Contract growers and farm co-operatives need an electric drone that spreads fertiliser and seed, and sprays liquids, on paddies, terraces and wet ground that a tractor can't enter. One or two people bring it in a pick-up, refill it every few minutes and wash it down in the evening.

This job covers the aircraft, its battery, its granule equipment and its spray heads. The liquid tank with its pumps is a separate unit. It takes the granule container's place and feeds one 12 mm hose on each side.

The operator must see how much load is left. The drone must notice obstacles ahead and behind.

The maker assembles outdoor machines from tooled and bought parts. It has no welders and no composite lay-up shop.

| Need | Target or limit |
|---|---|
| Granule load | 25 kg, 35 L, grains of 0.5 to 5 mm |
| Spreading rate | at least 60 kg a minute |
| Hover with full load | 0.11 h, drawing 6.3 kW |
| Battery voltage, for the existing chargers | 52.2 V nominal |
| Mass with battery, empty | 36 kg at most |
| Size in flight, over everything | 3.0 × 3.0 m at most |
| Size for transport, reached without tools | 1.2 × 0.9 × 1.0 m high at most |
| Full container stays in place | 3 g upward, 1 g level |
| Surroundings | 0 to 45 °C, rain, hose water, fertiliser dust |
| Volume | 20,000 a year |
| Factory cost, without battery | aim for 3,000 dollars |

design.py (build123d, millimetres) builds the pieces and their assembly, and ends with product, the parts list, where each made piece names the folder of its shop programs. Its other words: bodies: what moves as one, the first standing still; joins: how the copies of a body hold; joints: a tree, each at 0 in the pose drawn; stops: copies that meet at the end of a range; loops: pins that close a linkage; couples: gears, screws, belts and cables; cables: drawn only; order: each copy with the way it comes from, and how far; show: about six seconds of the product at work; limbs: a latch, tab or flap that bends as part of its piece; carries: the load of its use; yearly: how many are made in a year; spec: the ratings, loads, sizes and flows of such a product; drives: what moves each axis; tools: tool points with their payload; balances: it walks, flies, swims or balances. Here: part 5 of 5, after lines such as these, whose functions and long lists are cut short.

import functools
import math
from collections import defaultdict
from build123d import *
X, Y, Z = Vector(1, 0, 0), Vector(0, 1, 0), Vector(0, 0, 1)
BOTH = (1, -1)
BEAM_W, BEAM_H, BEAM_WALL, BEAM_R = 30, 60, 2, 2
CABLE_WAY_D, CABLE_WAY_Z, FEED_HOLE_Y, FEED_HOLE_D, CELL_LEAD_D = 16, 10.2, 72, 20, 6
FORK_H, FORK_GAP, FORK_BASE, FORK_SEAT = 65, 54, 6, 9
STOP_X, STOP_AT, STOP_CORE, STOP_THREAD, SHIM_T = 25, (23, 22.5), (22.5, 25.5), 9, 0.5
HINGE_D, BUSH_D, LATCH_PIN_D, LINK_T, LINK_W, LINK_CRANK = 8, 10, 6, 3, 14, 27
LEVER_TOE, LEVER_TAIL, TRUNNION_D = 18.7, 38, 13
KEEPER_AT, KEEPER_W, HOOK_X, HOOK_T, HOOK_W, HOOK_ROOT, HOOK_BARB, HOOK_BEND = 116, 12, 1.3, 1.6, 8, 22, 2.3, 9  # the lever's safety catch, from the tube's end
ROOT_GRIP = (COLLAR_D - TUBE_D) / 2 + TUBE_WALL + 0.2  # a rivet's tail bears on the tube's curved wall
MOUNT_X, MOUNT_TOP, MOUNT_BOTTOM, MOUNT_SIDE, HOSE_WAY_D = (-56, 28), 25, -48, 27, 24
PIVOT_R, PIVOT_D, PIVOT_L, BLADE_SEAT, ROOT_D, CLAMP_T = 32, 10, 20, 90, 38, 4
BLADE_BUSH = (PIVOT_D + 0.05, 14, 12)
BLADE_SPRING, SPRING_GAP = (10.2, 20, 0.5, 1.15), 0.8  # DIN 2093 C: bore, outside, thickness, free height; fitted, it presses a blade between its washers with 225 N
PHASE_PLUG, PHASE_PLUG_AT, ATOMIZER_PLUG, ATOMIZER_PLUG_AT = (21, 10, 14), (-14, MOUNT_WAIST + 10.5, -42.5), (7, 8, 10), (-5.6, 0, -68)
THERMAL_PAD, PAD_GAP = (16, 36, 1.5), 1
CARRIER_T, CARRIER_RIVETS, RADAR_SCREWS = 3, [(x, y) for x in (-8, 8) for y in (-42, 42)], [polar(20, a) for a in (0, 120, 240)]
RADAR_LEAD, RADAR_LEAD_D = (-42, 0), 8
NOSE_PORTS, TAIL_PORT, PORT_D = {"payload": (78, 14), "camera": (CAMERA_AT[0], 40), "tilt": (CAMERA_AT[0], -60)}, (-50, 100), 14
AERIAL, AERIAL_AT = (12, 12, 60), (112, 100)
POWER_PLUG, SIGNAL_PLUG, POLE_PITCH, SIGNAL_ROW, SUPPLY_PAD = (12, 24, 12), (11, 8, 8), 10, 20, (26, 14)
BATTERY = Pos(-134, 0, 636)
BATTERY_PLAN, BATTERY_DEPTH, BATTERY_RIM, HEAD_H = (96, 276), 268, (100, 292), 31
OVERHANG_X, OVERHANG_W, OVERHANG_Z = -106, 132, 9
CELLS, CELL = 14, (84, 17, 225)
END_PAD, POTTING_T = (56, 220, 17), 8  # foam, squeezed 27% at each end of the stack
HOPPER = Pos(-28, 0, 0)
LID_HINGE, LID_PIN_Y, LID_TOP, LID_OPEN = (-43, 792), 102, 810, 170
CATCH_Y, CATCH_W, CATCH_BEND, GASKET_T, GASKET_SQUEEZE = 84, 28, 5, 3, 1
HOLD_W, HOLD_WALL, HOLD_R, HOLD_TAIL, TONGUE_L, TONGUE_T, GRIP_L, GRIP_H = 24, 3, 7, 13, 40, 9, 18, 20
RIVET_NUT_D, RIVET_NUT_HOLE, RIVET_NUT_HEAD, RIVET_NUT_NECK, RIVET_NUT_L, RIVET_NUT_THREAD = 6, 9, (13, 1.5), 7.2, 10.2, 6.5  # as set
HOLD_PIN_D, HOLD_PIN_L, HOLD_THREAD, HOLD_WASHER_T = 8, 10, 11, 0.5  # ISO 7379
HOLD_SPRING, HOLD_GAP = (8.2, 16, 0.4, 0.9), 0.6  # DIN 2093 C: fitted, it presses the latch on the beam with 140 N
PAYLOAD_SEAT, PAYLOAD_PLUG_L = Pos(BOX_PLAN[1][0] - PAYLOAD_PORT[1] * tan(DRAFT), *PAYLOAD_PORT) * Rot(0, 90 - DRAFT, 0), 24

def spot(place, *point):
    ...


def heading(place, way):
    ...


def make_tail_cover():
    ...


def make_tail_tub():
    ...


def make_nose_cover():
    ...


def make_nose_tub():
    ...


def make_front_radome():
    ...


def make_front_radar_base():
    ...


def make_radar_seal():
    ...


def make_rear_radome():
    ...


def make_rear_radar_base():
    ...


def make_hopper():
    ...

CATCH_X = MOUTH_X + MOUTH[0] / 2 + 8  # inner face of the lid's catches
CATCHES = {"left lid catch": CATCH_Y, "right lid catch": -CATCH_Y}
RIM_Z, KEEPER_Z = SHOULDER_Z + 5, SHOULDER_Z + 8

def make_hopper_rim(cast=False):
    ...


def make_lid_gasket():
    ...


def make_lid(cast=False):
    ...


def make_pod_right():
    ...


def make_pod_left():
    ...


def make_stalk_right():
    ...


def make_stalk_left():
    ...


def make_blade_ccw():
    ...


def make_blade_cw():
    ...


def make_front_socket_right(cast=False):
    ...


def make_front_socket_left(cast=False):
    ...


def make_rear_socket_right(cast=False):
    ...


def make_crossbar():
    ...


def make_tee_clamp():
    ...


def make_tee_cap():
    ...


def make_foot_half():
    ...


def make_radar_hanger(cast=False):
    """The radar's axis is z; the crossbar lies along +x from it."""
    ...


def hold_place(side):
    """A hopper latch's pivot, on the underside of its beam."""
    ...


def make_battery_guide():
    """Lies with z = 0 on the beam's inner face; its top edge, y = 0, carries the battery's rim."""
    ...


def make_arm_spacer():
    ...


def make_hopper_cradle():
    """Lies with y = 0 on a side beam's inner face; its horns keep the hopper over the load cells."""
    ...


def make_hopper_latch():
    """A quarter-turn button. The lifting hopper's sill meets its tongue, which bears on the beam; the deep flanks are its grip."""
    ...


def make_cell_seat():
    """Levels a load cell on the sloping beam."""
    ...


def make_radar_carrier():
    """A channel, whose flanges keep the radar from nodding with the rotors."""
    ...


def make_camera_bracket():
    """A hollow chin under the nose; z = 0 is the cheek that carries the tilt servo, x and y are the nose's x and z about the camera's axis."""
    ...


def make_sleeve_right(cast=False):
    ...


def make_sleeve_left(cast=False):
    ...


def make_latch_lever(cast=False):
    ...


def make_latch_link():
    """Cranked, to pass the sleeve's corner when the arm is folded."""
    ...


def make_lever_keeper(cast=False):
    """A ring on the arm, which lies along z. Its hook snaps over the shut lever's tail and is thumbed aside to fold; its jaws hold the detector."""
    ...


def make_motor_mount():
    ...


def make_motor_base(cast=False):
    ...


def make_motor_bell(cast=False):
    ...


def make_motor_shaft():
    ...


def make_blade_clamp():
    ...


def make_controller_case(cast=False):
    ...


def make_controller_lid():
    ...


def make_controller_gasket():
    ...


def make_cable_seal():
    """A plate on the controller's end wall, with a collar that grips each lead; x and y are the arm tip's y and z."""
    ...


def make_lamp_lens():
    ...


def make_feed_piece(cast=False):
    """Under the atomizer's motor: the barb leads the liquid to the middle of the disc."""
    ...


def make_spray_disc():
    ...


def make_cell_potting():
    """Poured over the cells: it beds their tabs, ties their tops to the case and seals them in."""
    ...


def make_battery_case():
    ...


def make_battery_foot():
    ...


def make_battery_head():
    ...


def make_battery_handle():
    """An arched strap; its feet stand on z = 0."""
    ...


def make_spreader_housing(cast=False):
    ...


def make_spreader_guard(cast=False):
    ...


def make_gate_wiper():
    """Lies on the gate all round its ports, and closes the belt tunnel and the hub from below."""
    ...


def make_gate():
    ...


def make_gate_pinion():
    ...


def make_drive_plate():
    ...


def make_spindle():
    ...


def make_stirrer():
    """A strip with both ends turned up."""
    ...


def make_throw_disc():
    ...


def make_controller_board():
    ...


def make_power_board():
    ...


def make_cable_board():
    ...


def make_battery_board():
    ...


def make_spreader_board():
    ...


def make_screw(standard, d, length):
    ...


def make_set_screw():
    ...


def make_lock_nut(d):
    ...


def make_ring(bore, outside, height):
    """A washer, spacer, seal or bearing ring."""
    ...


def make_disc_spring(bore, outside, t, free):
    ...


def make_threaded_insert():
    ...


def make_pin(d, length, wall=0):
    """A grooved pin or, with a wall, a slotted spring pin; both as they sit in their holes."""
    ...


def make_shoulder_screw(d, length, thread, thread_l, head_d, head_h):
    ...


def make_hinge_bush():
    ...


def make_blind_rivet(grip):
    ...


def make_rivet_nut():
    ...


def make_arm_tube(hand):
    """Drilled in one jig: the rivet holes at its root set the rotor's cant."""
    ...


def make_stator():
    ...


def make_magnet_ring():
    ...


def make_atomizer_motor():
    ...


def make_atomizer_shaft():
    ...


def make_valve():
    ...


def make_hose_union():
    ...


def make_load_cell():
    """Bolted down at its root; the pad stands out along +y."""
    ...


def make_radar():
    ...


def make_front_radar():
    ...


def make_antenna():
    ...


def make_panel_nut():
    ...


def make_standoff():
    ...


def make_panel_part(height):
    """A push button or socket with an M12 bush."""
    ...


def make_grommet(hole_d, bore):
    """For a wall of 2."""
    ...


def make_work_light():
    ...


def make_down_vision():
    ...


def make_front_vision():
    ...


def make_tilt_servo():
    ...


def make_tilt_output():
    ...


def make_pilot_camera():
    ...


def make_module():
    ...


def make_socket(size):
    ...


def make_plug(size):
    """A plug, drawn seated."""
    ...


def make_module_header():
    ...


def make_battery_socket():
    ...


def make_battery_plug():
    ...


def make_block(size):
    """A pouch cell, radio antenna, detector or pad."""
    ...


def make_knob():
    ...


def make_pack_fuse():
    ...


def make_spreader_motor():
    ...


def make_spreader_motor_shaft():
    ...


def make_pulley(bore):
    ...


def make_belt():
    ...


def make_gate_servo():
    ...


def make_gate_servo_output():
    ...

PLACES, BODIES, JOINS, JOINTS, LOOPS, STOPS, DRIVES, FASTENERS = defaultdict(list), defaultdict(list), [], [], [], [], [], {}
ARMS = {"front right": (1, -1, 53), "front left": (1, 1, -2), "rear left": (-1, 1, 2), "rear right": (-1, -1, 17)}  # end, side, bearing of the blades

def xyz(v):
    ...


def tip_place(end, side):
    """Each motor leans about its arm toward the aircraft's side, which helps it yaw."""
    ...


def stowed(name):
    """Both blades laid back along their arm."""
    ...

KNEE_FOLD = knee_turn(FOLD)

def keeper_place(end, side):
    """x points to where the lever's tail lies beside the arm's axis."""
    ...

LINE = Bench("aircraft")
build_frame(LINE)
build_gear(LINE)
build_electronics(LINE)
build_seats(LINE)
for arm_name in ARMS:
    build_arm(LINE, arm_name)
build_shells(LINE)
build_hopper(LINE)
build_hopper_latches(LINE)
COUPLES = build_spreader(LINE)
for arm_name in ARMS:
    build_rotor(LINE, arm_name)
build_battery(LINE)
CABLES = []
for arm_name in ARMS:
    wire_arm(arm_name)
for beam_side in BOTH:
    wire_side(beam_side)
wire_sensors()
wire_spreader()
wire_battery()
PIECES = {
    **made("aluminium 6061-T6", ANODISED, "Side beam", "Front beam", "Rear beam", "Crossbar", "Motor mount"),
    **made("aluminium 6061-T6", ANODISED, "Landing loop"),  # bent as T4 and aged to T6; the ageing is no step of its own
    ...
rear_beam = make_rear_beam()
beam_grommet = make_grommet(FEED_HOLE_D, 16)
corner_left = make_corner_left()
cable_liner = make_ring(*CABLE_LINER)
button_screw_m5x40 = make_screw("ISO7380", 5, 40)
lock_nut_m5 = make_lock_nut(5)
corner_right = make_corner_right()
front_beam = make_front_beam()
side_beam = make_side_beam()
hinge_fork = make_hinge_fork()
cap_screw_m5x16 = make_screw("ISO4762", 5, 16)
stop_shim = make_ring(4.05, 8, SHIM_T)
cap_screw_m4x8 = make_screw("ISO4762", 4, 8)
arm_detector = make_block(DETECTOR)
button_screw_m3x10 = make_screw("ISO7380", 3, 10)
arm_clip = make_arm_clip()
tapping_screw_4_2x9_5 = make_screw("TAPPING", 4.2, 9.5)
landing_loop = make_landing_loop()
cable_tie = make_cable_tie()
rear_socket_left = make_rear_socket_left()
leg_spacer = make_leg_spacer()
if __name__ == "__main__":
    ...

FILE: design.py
    foot_half = make_foot_half()
    tapping_screw_2_9x13 = make_screw("TAPPING", 2.9, 13)
    front_socket_left = make_front_socket_left()
    cap_screw_m5x50 = make_screw("ISO4762", 5, 50)
    rear_socket_right = make_rear_socket_right()
    front_socket_right = make_front_socket_right()
    rear_radar_base = make_rear_radar_base()
    radar_grommet = make_grommet(RADAR_LEAD_D, 4)
    rear_radar = make_radar()
    radar_hanger = make_radar_hanger()
    button_screw_m4x12 = make_screw("ISO7380", 4, 12)
    button_screw_m4x10 = make_screw("ISO7380", 4, 10)
    rear_radome = make_rear_radome()
    tapping_screw_4_2x13 = make_screw("TAPPING", 4.2, 13)
    crossbar = make_crossbar()
    tapping_screw_2_9x9_5 = make_screw("TAPPING", 2.9, 9.5)
    tee_clamp = make_tee_clamp()
    tee_cap = make_tee_cap()
    cable_board = make_cable_board()
    power_socket = make_socket(POWER_PLUG)
    signal_socket = make_socket(SIGNAL_PLUG)
    module_header = make_module_header()
    spray_module = make_module()
    flight_module = make_module()
    radio_module = make_module()
    button_screw_m3x8 = make_screw("ISO7380", 3, 8)
    power_plug = make_plug(POWER_PLUG)
    signal_plug = make_plug(SIGNAL_PLUG)
    power_board = make_power_board()
    standoff = make_standoff()
    battery_guide = make_battery_guide()
    hopper_cradle = make_hopper_cradle()
    lead_grommet = make_grommet(CELL_LEAD_D, 3)
    cell_seat = make_cell_seat()
    load_cell = make_load_cell()
    tapping_screw_4_2x25 = make_screw("TAPPING", 4.2, 25)
    hose_union = make_hose_union()
    rivet_nut = make_rivet_nut()
    radar_carrier = make_radar_carrier()
    radar_seal = make_radar_seal()
    carrier_rivet = make_blind_rivet(CARRIER_T + BEAM_WALL)
    front_radar_base = make_front_radar_base()
    front_radar = make_front_radar()
    front_radome = make_front_radome()
    tapping_screw_4_2x19 = make_screw("TAPPING", 4.2, 19)
    battery_socket = make_battery_socket()
    sleeve_right = make_sleeve_right()
    hinge_bush = make_hinge_bush()
    arm_tube_cw = make_arm_tube(-1)
    arm_tube_ccw = make_arm_tube(1)
    arm_rivet = make_blind_rivet(ROOT_GRIP)
    lever_keeper = make_lever_keeper()
    motor_mount = make_motor_mount()
    motor_base = make_motor_base()
    motor_bearing_outer = make_ring(20.6, 32, 9)
    motor_bearing_inner = make_ring(15, 20.4, 9)
    stator = make_stator()
    motor_bell = make_motor_bell()
    motor_shaft = make_motor_shaft()
    magnet_ring = make_magnet_ring()
    shaft_shim = make_ring(6.05, 12, SHIM_T)
    shaft_washer = make_ring(6.4, 18, 1.6)
    button_screw_m6x12 = make_screw("ISO7380", 6, 12)
    cap_screw_m5x14 = make_screw("ISO4762", 5, 14)
    controller_case = make_controller_case()
    thermal_pad = make_block(THERMAL_PAD)
    controller_board = make_controller_board()
    tapping_screw_2_9x6_5 = make_screw("TAPPING", 2.9, 6.5)
    cable_seal = make_cable_seal()
    controller_gasket = make_controller_gasket()
    controller_lid = make_controller_lid()
    red_lens = make_lamp_lens()
    arm_spacer = make_arm_spacer()
    phase_socket = make_socket(PHASE_PLUG)
    phase_plug = make_plug(PHASE_PLUG)
    button_screw_m4x45 = make_screw("ISO7380", 4, 45)
    atomizer_motor = make_atomizer_motor()
    atomizer_shaft = make_atomizer_shaft()
    feed_piece = make_feed_piece()
    spray_disc = make_spray_disc()
    stalk_left = make_stalk_left()
    atomizer_socket = make_socket(ATOMIZER_PLUG)
    atomizer_plug = make_plug(ATOMIZER_PLUG)
    spray_valve = make_valve()
    stalk_right = make_stalk_right()
    button_screw_m4x8 = make_screw("ISO7380", 4, 8)
    pod_left = make_pod_left()
    button_screw_m5x12 = make_screw("ISO7380", 5, 12)
    pod_right = make_pod_right()
    latch_link = make_latch_link()
    lug_pin = make_pin(LATCH_PIN_D, 16, 1.2)
    latch_lever = make_latch_lever()
    knee_pin = make_pin(LATCH_PIN_D, 24, 1.2)
    hinge_pin = make_shoulder_screw(HINGE_D, FORK_H, 6, 11, 13, 5.5)
    hinge_washer = make_ring(6.4, 12, 1.6)
    lock_nut_m6 = make_lock_nut(6)
    lever_pin = make_shoulder_screw(LATCH_PIN_D, FORK_H, 5, 9.5, 10, 4.5)
    lever_washer = make_ring(5.3, 10, 1)

    sleeve_left = make_sleeve_left()
    green_lens = make_lamp_lens()
    tail_cover = make_tail_cover()
    satellite_antenna = make_antenna()
    panel_nut = make_panel_nut()
    nose_tub = make_nose_tub()
    radio_antenna = make_block(AERIAL)
    grommet = make_grommet(PORT_D, 6.4)
    down_vision = make_down_vision()
    work_light = make_work_light()
    camera_bracket = make_camera_bracket()
    tilt_servo = make_tilt_servo()
    tilt_output = make_tilt_output()
    pilot_camera = make_pilot_camera()
    set_screw_m3x4 = make_set_screw()
    front_vision = make_front_vision()
    tail_tub = make_tail_tub()
    nose_cover = make_nose_cover()
    hopper = make_hopper()
    hopper_rim = make_hopper_rim()
    button_screw_m3x12 = make_screw("ISO7380", 3, 12)
    rim_washer = make_ring(3.2, 9, 0.8)
    lock_nut_m3 = make_lock_nut(3)
    lid_gasket = make_lid_gasket()
    lid = make_lid()
    lid_pin = make_pin(6, 45)
    hopper_latch_washer = make_ring(RIVET_NUT_D + 0.05, 12, HOLD_WASHER_T)
    hopper_latch = make_hopper_latch()
    hopper_latch_shim = make_ring(HOLD_PIN_D + 0.05, 17, SHIM_T)
    hopper_latch_spring = make_disc_spring(*HOLD_SPRING)
    hopper_latch_screw = make_shoulder_screw(HOLD_PIN_D, HOLD_PIN_L, RIVET_NUT_D, HOLD_THREAD, 13, 5.5)
    spreader_guard = make_spreader_guard()
    spindle_bearing_outer = make_ring(12.7, 22, 7)
    spindle_bearing_inner = make_ring(8, 12.5, 7)
    gate = make_gate()
    spreader_board = make_spreader_board()
    spindle = make_spindle()
    spindle_pulley = make_pulley(10)
    drive_plate = make_drive_plate()
    spreader_motor = make_spreader_motor()
    spreader_motor_shaft = make_spreader_motor_shaft()
    hexagon_bolt_m4x8 = make_screw("ISO4017", 4, 8)
    motor_pulley = make_pulley(8)
    gate_servo = make_gate_servo()
    gate_servo_output = make_gate_servo_output()
    gate_pinion = make_gate_pinion()
    button_screw_m3x6 = make_screw("ISO7380", 3, 6)
    belt = make_belt()
    spreader_housing = make_spreader_housing()
    lip_seal = make_ring(8, 18, 5)
    gate_wiper = make_gate_wiper()
    threaded_insert = make_threaded_insert()
    payload_connector = make_panel_part(PAYLOAD_PLUG_L)
    stirrer = make_stirrer()
    stirrer_washer = make_ring(4.3, 12, 1)
    throw_disc = make_throw_disc()
    lock_knob = make_knob()
    blade_washer = make_ring(10.2, 28, 1)
    blade_ccw = make_blade_ccw()
    blade_bush = make_ring(*BLADE_BUSH)
    blade_spring = make_disc_spring(*BLADE_SPRING)
    blade_clamp = make_blade_clamp()
    button_screw_m6x16 = make_screw("ISO7380", 6, 16)
    blade_bolt = make_shoulder_screw(PIVOT_D, PIVOT_L, 8, 13, 16, 7)
    blade_cw = make_blade_cw()
    battery_case = make_battery_case()
    battery_foot = make_battery_foot()
    pouch_cell = make_block(CELL)
    cell_pad = make_block(END_PAD)
    cell_potting = make_cell_potting()
    battery_head = make_battery_head()
    battery_button = make_panel_part(2.5)
    battery_plug = make_battery_plug()
    pack_fuse = make_pack_fuse()
    battery_board = make_battery_board()
    battery_handle = make_battery_handle()
    assembly = Compound(children=[
        *[place * rear_beam for place in PLACES["Rear beam"]],  # Rear beam
        *[place * beam_grommet for place in PLACES["Beam grommet"]],  # Beam grommet
        *[place * corner_left for place in PLACES["Corner left"]],  # Corner left
        *[place * cable_liner for place in PLACES["Cable liner"]],  # Cable liner
        *[place * button_screw_m5x40 for place in PLACES["Button screw M5x40"]],  # Button screw M5x40
        *[place * lock_nut_m5 for place in PLACES["Lock nut M5"]],  # Lock nut M5
        *[place * corner_right for place in PLACES["Corner right"]],  # Corner right
        *[place * front_beam for place in PLACES["Front beam"]],  # Front beam
        *[place * side_beam for place in PLACES["Side beam"]],  # Side beam
        *[place * hinge_fork for place in PLACES["Hinge fork"]],  # Hinge fork
        *[place * cap_screw_m5x16 for place in PLACES["Cap screw M5x16"]],  # Cap screw M5x16
        *[place * stop_shim for place in PLACES["Stop shim"]],  # Stop shim
        *[place * cap_screw_m4x8 for place in PLACES["Cap screw M4x8"]],  # Cap screw M4x8
        *[place * arm_detector for place in PLACES["Arm detector"]],  # Arm detector
        *[place * button_screw_m3x10 for place in PLACES["Button screw M3x10"]],  # Button screw M3x10
        *[place * arm_clip for place in PLACES["Arm clip"]],  # Arm clip
        *[place * tapping_screw_4_2x9_5 for place in PLACES["Tapping screw 4.2x9.5"]],  # Tapping screw 4.2x9.5
        *[place * landing_loop for place in PLACES["Landing loop"]],  # Landing loop
        *[place * cable_tie for place in PLACES["Cable tie"]],  # Cable tie
        *[place * rear_socket_left for place in PLACES["Rear socket left"]],  # Rear socket left
        *[place * leg_spacer for place in PLACES["Leg spacer"]],  # Leg spacer
        *[place * foot_half for place in PLACES["Foot half"]],  # Foot half
        *[place * tapping_screw_2_9x13 for place in PLACES["Tapping screw 2.9x13"]],  # Tapping screw 2.9x13
        *[place * front_socket_left for place in PLACES["Front socket left"]],  # Front socket left
        *[place * cap_screw_m5x50 for place in PLACES["Cap screw M5x50"]],  # Cap screw M5x50
        *[place * rear_socket_right for place in PLACES["Rear socket right"]],  # Rear socket right
        *[place * front_socket_right for place in PLACES["Front socket right"]],  # Front socket right
        *[place * rear_radar_base for place in PLACES["Rear radar base"]],  # Rear radar base
        *[place * radar_grommet for place in PLACES["Radar grommet"]],  # Radar grommet
        *[place * rear_radar for place in PLACES["Rear radar"]],  # Rear radar
        *[place * radar_hanger for place in PLACES["Radar hanger"]],  # Radar hanger
        *[place * button_screw_m4x12 for place in PLACES["Button screw M4x12"]],  # Button screw M4x12
        *[place * button_screw_m4x10 for place in PLACES["Button screw M4x10"]],  # Button screw M4x10
        *[place * rear_radome for place in PLACES["Rear radome"]],  # Rear radome
        *[place * tapping_screw_4_2x13 for place in PLACES["Tapping screw 4.2x13"]],  # Tapping screw 4.2x13
        *[place * crossbar for place in PLACES["Crossbar"]],  # Crossbar
        *[place * tapping_screw_2_9x9_5 for place in PLACES["Tapping screw 2.9x9.5"]],  # Tapping screw 2.9x9.5
        *[place * tee_clamp for place in PLACES["Tee clamp"]],  # Tee clamp
        *[place * tee_cap for place in PLACES["Tee cap"]],  # Tee cap
        *[place * cable_board for place in PLACES["Cable board"]],  # Cable board
        *[place * power_socket for place in PLACES["Power socket"]],  # Power socket
        *[place * signal_socket for place in PLACES["Signal socket"]],  # Signal socket
        *[place * module_header for place in PLACES["Module header"]],  # Module header
        *[place * spray_module for place in PLACES["Spray module"]],  # Spray module
        *[place * flight_module for place in PLACES["Flight module"]],  # Flight module
        *[place * radio_module for place in PLACES["Radio module"]],  # Radio module
        *[place * button_screw_m3x8 for place in PLACES["Button screw M3x8"]],  # Button screw M3x8
        *[place * power_plug for place in PLACES["Power plug"]],  # Power plug
        *[place * signal_plug for place in PLACES["Signal plug"]],  # Signal plug
        *[place * power_board for place in PLACES["Power board"]],  # Power board
        *[place * standoff for place in PLACES["Standoff"]],  # Standoff
        *[place * battery_guide for place in PLACES["Battery guide"]],  # Battery guide
        *[place * hopper_cradle for place in PLACES["Hopper cradle"]],  # Hopper cradle
        *[place * lead_grommet for place in PLACES["Lead grommet"]],  # Lead grommet
        *[place * cell_seat for place in PLACES["Cell seat"]],  # Cell seat
        *[place * load_cell for place in PLACES["Load cell"]],  # Load cell
        *[place * tapping_screw_4_2x25 for place in PLACES["Tapping screw 4.2x25"]],  # Tapping screw 4.2x25
        *[place * hose_union for place in PLACES["Hose union"]],  # Hose union
        *[place * rivet_nut for place in PLACES["Rivet nut"]],  # Rivet nut
        *[place * radar_carrier for place in PLACES["Radar carrier"]],  # Radar carrier
        *[place * radar_seal for place in PLACES["Radar seal"]],  # Radar seal
        *[place * carrier_rivet for place in PLACES["Carrier rivet"]],  # Carrier rivet
        *[place * front_radar_base for place in PLACES["Front radar base"]],  # Front radar base
        *[place * front_radar for place in PLACES["Front radar"]],  # Front radar
        *[place * front_radome for place in PLACES["Front radome"]],  # Front radome
        *[place * tapping_screw_4_2x19 for place in PLACES["Tapping screw 4.2x19"]],  # Tapping screw 4.2x19
        *[place * battery_socket for place in PLACES["Battery socket"]],  # Battery socket
        *[place * sleeve_right for place in PLACES["Sleeve right"]],  # Sleeve right
        *[place * hinge_bush for place in PLACES["Hinge bush"]],  # Hinge bush
        *[place * arm_tube_cw for place in PLACES["Arm tube cw"]],  # Arm tube cw
        *[place * arm_tube_ccw for place in PLACES["Arm tube ccw"]],  # Arm tube ccw
        *[place * arm_rivet for place in PLACES["Arm rivet"]],  # Arm rivet
        *[place * lever_keeper for place in PLACES["Lever keeper"]],  # Lever keeper
        *[place * motor_mount for place in PLACES["Motor mount"]],  # Motor mount
        *[place * motor_base for place in PLACES["Motor base"]],  # Motor base
        *[place * motor_bearing_outer for place in PLACES["Motor bearing outer"]],  # Motor bearing outer
        *[place * motor_bearing_inner for place in PLACES["Motor bearing inner"]],  # Motor bearing inner
        *[place * stator for place in PLACES["Stator"]],  # Stator
        *[place * motor_bell for place in PLACES["Motor bell"]],  # Motor bell
        *[place * motor_shaft for place in PLACES["Motor shaft"]],  # Motor shaft
        *[place * magnet_ring for place in PLACES["Magnet ring"]],  # Magnet ring
        *[place * shaft_shim for place in PLACES["Shaft shim"]],  # Shaft shim
        *[place * shaft_washer for place in PLACES["Shaft washer"]],  # Shaft washer
        *[place * button_screw_m6x12 for place in PLACES["Button screw M6x12"]],  # Button screw M6x12
        *[place * cap_screw_m5x14 for place in PLACES["Cap screw M5x14"]],  # Cap screw M5x14
        *[place * controller_case for place in PLACES["Controller case"]],  # Controller case
        *[place * thermal_pad for place in PLACES["Thermal pad"]],  # Thermal pad
        *[place * controller_board for place in PLACES["Controller board"]],  # Controller board
        *[place * tapping_screw_2_9x6_5 for place in PLACES["Tapping screw 2.9x6.5"]],  # Tapping screw 2.9x6.5
        *[place * cable_seal for place in PLACES["Cable seal"]],  # Cable seal
        *[place * controller_gasket for place in PLACES["Controller gasket"]],  # Controller gasket
        *[place * controller_lid for place in PLACES["Controller lid"]],  # Controller lid
        *[place * red_lens for place in PLACES["Red lens"]],  # Red lens
        *[place * arm_spacer for place in PLACES["Arm spacer"]],  # Arm spacer
        *[place * phase_socket for place in PLACES["Phase socket"]],  # Phase socket
        *[place * phase_plug for place in PLACES["Phase plug"]],  # Phase plug
        *[place * button_screw_m4x45 for place in PLACES["Button screw M4x45"]],  # Button screw M4x45
        *[place * atomizer_motor for place in PLACES["Atomizer motor"]],  # Atomizer motor
        *[place * atomizer_shaft for place in PLACES["Atomizer shaft"]],  # Atomizer shaft
        *[place * feed_piece for place in PLACES["Feed piece"]],  # Feed piece
        *[place * spray_disc for place in PLACES["Spray disc"]],  # Spray disc
        *[place * stalk_left for place in PLACES["Stalk left"]],  # Stalk left
        *[place * atomizer_socket for place in PLACES["Atomizer socket"]],  # Atomizer socket
        *[place * atomizer_plug for place in PLACES["Atomizer plug"]],  # Atomizer plug
        *[place * spray_valve for place in PLACES["Spray valve"]],  # Spray valve
        *[place * stalk_right for place in PLACES["Stalk right"]],  # Stalk right
        *[place * button_screw_m4x8 for place in PLACES["Button screw M4x8"]],  # Button screw M4x8
        *[place * pod_left for place in PLACES["Pod left"]],  # Pod left
        *[place * button_screw_m5x12 for place in PLACES["Button screw M5x12"]],  # Button screw M5x12
        *[place * pod_right for place in PLACES["Pod right"]],  # Pod right
        *[place * latch_link for place in PLACES["Latch link"]],  # Latch link
        *[place * lug_pin for place in PLACES["Lug pin"]],  # Lug pin
        *[place * latch_lever for place in PLACES["Latch lever"]],  # Latch lever
        *[place * knee_pin for place in PLACES["Knee pin"]],  # Knee pin
        *[place * hinge_pin for place in PLACES["Hinge pin"]],  # Hinge pin
        *[place * hinge_washer for place in PLACES["Hinge washer"]],  # Hinge washer
        *[place * lock_nut_m6 for place in PLACES["Lock nut M6"]],  # Lock nut M6
        *[place * lever_pin for place in PLACES["Lever pin"]],  # Lever pin
        *[place * lever_washer for place in PLACES["Lever washer"]],  # Lever washer
        *[place * sleeve_left for place in PLACES["Sleeve left"]],  # Sleeve left
        *[place * green_lens for place in PLACES["Green lens"]],  # Green lens
        *[place * tail_cover for place in PLACES["Tail cover"]],  # Tail cover
        *[place * satellite_antenna for place in PLACES["Satellite antenna"]],  # Satellite antenna
        *[place * panel_nut for place in PLACES["Panel nut"]],  # Panel nut
        *[place * nose_tub for place in PLACES["Nose tub"]],  # Nose tub
        *[place * radio_antenna for place in PLACES["Radio antenna"]],  # Radio antenna
        *[place * grommet for place in PLACES["Grommet"]],  # Grommet
        *[place * down_vision for place in PLACES["Down vision"]],  # Down vision
        *[place * work_light for place in PLACES["Work light"]],  # Work light
        *[place * camera_bracket for place in PLACES["Camera bracket"]],  # Camera bracket
        *[place * tilt_servo for place in PLACES["Tilt servo"]],  # Tilt servo
        *[place * tilt_output for place in PLACES["Tilt output"]],  # Tilt output
        *[place * pilot_camera for place in PLACES["Pilot camera"]],  # Pilot camera
        *[place * set_screw_m3x4 for place in PLACES["Set screw M3x4"]],  # Set screw M3x4
        *[place * front_vision for place in PLACES["Front vision"]],  # Front vision
        *[place * tail_tub for place in PLACES["Tail tub"]],  # Tail tub
        *[place * nose_cover for place in PLACES["Nose cover"]],  # Nose cover
        *[place * hopper for place in PLACES["Hopper"]],  # Hopper
        *[place * hopper_rim for place in PLACES["Hopper rim"]],  # Hopper rim
        *[place * button_screw_m3x12 for place in PLACES["Button screw M3x12"]],  # Button screw M3x12
        *[place * rim_washer for place in PLACES["Rim washer"]],  # Rim washer
        *[place * lock_nut_m3 for place in PLACES["Lock nut M3"]],  # Lock nut M3
        *[place * lid_gasket for place in PLACES["Lid gasket"]],  # Lid gasket
        *[place * lid for place in PLACES["Lid"]],  # Lid
        *[place * lid_pin for place in PLACES["Lid pin"]],  # Lid pin
        *[place * hopper_latch_washer for place in PLACES["Hopper latch washer"]],  # Hopper latch washer
        *[place * hopper_latch for place in PLACES["Hopper latch"]],  # Hopper latch
        *[place * hopper_latch_shim for place in PLACES["Hopper latch shim"]],  # Hopper latch shim
        *[place * hopper_latch_spring for place in PLACES["Hopper latch spring"]],  # Hopper latch spring
        *[place * hopper_latch_screw for place in PLACES["Hopper latch screw"]],  # Hopper latch screw
        *[place * spreader_guard for place in PLACES["Spreader guard"]],  # Spreader guard
        *[place * spindle_bearing_outer for place in PLACES["Spindle bearing outer"]],  # Spindle bearing outer
        *[place * spindle_bearing_inner for place in PLACES["Spindle bearing inner"]],  # Spindle bearing inner
        *[place * gate for place in PLACES["Gate"]],  # Gate
        *[place * spreader_board for place in PLACES["Spreader board"]],  # Spreader board
        *[place * spindle for place in PLACES["Spindle"]],  # Spindle
        *[place * spindle_pulley for place in PLACES["Spindle pulley"]],  # Spindle pulley
        *[place * drive_plate for place in PLACES["Drive plate"]],  # Drive plate
        *[place * spreader_motor for place in PLACES["Spreader motor"]],  # Spreader motor
        *[place * spreader_motor_shaft for place in PLACES["Spreader motor shaft"]],  # Spreader motor shaft
        *[place * hexagon_bolt_m4x8 for place in PLACES["Hexagon bolt M4x8"]],  # Hexagon bolt M4x8
        *[place * motor_pulley for place in PLACES["Motor pulley"]],  # Motor pulley
        *[place * gate_servo for place in PLACES["Gate servo"]],  # Gate servo
        *[place * gate_servo_output for place in PLACES["Gate servo output"]],  # Gate servo output
        *[place * gate_pinion for place in PLACES["Gate pinion"]],  # Gate pinion
        *[place * button_screw_m3x6 for place in PLACES["Button screw M3x6"]],  # Button screw M3x6
        *[place * belt for place in PLACES["Belt"]],  # Belt
        *[place * spreader_housing for place in PLACES["Spreader housing"]],  # Spreader housing
        *[place * lip_seal for place in PLACES["Lip seal"]],  # Lip seal
        *[place * gate_wiper for place in PLACES["Gate wiper"]],  # Gate wiper
        *[place * threaded_insert for place in PLACES["Threaded insert"]],  # Threaded insert
        *[place * payload_connector for place in PLACES["Payload connector"]],  # Payload connector
        *[place * stirrer for place in PLACES["Stirrer"]],  # Stirrer
        *[place * stirrer_washer for place in PLACES["Stirrer washer"]],  # Stirrer washer
        *[place * throw_disc for place in PLACES["Throw disc"]],  # Throw disc
        *[place * lock_knob for place in PLACES["Lock knob"]],  # Lock knob
        *[place * blade_washer for place in PLACES["Blade washer"]],  # Blade washer
        *[place * blade_ccw for place in PLACES["Blade ccw"]],  # Blade ccw
        *[place * blade_bush for place in PLACES["Blade bush"]],  # Blade bush
        *[place * blade_spring for place in PLACES["Blade spring"]],  # Blade spring
        *[place * blade_clamp for place in PLACES["Blade clamp"]],  # Blade clamp
        *[place * button_screw_m6x16 for place in PLACES["Button screw M6x16"]],  # Button screw M6x16
        *[place * blade_bolt for place in PLACES["Blade bolt"]],  # Blade bolt
        *[place * blade_cw for place in PLACES["Blade cw"]],  # Blade cw
        *[place * battery_case for place in PLACES["Battery case"]],  # Battery case
        *[place * battery_foot for place in PLACES["Battery foot"]],  # Battery foot
        *[place * pouch_cell for place in PLACES["Pouch cell"]],  # Pouch cell
        *[place * cell_pad for place in PLACES["Cell pad"]],  # Cell pad
        *[place * cell_potting for place in PLACES["Cell potting"]],  # Cell potting
        *[place * battery_head for place in PLACES["Battery head"]],  # Battery head
        *[place * battery_button for place in PLACES["Battery button"]],  # Battery button
        *[place * battery_plug for place in PLACES["Battery plug"]],  # Battery plug
        *[place * pack_fuse for place in PLACES["Pack fuse"]],  # Pack fuse
        *[place * battery_board for place in PLACES["Battery board"]],  # Battery board
        *[place * battery_handle for place in PLACES["Battery handle"]],  # Battery handle
    ])

ROTORS = [name + " rotor" for name in ARMS]
ATOMIZERS = [name + " atomizer" for name in ARMS]
STOWED = {joint: angle for name in ARMS for joint, angle in stowed(name).items()}


def running(turns):
    return {joint: 360 * turns for joint in ROTORS + ATOMIZERS + ["disc motor"]}


product = {
    "name": "Folding agricultural quadcopter with spreader",
    "yearly": 20000,
    "pieces": PIECES,
    "bodies": dict(BODIES),
    "joins": JOINS,
    "joints": JOINTS,
    "loops": LOOPS,
    "stops": STOPS,
    "couples": COUPLES,
    "limbs": [
        *[{"name": name, "of": "Lid-1", "box": [[CATCH_X - 0.5, y - 15, KEEPER_Z - 7], [CATCH_X + 5, y + 15, LID_TOP - 4]], "at": xyz(spot(HOPPER, CATCH_X + 1, y, LID_TOP - 4)),
           "axis": [0, 1, 0], "range": [0, CATCH_BEND]} for name, y in CATCHES.items()],
        *[{"name": name + " catch", "of": f"Lever keeper-{k}", "box": [[-2, HOOK_ROOT, -HOOK_W], [HOOK_X + HOOK_BARB + 0.2, LEVER_TAIL + 11, HOOK_W]],
           "at": xyz(spot(keeper_place(end, side), HOOK_X - HOOK_T / 2, HOOK_ROOT, 0)), "axis": xyz(heading(keeper_place(end, side), Z)), "range": [0, HOOK_BEND]}
          for k, (name, (end, side, _)) in enumerate(ARMS.items(), 1)],
        {"name": "battery latch", "of": "Battery head-1", "box": [[OVERHANG_X - 3, -15, -1], [OVERHANG_X + 4, 15, HEAD_H - 3]], "at": xyz(spot(BATTERY, OVERHANG_X + 1, 0, HEAD_H - 3)), "axis": [0, -1, 0], "range": [0, 4]}],
    "drives": DRIVES,
    "tools": [{"on": "Hopper-1", "at": [0, 0, 480], "payload_kg": 25}],
    "balances": True,
    "carries": [{"on": ["Hopper-1"], "newtons": 245}],  # 25 kg of granules
    # Rails
    #   52.2 V: 14 cells, 15.5 Ah, through the 300 A fuse, the battery board's 300 A switch and the blade connector to the power board (copper braids 3 x 20).
    #           120 A in hover at 58 kg, 280 A for seconds at full thrust; each arm's pair of 8 mm2 leads, and each feed to the cable board, bears 90 A peak.
    #           The pack's overhang lets it in one way round only. Two blades of its connector carry CAN: charge, cell voltages, heat and warnings.
    #           Each atomizer and the payload lead have a 3 A fuse. All converters bear 100 V, behind suppressors that clamp below that.
    #   24 V: three step-down converters on the cable board and one on the power board, 1 A each. Two feed the modules through diodes, and a light each;
    #           either alone bears them, 0.85 A. The third feeds the radar, camera and tilt servo, 0.8 A. Lights, camera and servo are fused.
    #   5 V: a further converter on each of the two, from the pack's rail, 1 A, for vision, load cells and detectors.
    # Drivers and inputs
    #   rotor motors: sensorless three-phase bridge on each controller board, limited to 90 A by its shunt; commands by CAN on the arm's 4 mm lead.
    #           A controller is closed with its leads on; motor and atomizer plug into them in the pod. Plug housings clip over crimped contacts once a lead is threaded.
    #           The three phases pass the cable seal in one 9 mm sheath, and an arm's leads cross its hinge in a braided sleeve; neither is drawn
    #   atomizers: own driver, 4 mm lead from the controller board; each switches its valve on a 2.5 mm lead.
    #   spreader motor (own driver) and gate servo: spreader board, fed by the 6 mm payload lead from the cable board.
    #   pilot camera, tilt servo, front radar, both stereo cameras, lights, load cells, front arm detectors: a socket each on the cable board.
    #   battery data, rear radar, satellite antennas, rear arm detectors: a socket each on the power board, and on by the 4 mm links in the side beams.
    #   radio antennas: 2 mm coaxial leads to the radio module. The three modules plug onto headers on the back of the cable board.
    #   load cells, stereo cameras and detectors run on 5 V; modules, radars, antennas, lights, pilot camera and tilt servo on 24 V.
    # Liquid: hose union, valve, feed piece, spray disc. The spray tank with its pumps takes the hopper's place and plugs into the unions; with the hopper in, the atomizers run dry.
    # Start and stop: the battery's button wakes the battery board, or opens its switch, which cuts every drive. There are no brakes, encoders or fans.
    #           Before it closes the switch, the board precharges the controllers' link capacitors through resistors.
    # CAN has a TVS array where it enters each controller board, the spreader board and the battery board; the battery's returns to the minus blade.
    #           Each of these boards times the bus from a 16 MHz crystal of its own.
    # Every board is varnished against rain, wash water and fertiliser.
    "cables": CABLES,
    "order": LINE.steps,
    "show": [
        {"move": dict.fromkeys(CATCHES, CATCH_BEND), "seconds": 0.2},
        {"move": {"lid": 80}, "seconds": 0.5},
        {"move": {"lid": 0}, "seconds": 0.5},
        {"move": dict.fromkeys(CATCHES, 0), "seconds": 0.2},
        {"move": {**running(2), "gate servo": 250, "camera": 70}, "seconds": 1.6, "steady": True},
        {"move": {**running(4), "gate servo": 0, "camera": 0}, "seconds": 1.6, "steady": True},
        {"move": {joint: running(4).get(joint, 0) + angle for joint, angle in STOWED.items()}, "seconds": 0.6},
        {"move": {name + " catch": HOOK_BEND for name in ARMS}, "seconds": 0.2},
        # one side after the other, which keeps the weight over the feet
        *[{"move": {f"{end} {side} link": KNEE_FOLD}, "seconds": 0.5} for side in ("right", "left") for end in ("front", "rear")]],
    "spec": {"grams": 32000,
             "volts": 52.2, "watts": 6300, "run_hours": 0.11,  # in hover at 58 kg
             "loads": [{"on": "Motor mount-1", "newtons": 240, "way": [0, 0, 1], "at": xyz(spot(tip_place(1, -1), 0, 0, MOUNT_TOP))},  # a rotor's peak thrust
                       *[{"on": f"Hopper latch-{k}", "newtons": 520, "way": xyz(heading(hold_place(side), -Z)), "at": xyz(spot(hold_place(side), TONGUE_L - 5, 0, TONGUE_T))}
                         for k, side in enumerate(BOTH, 1)]]},  # the full hopper at 3 g upward
}
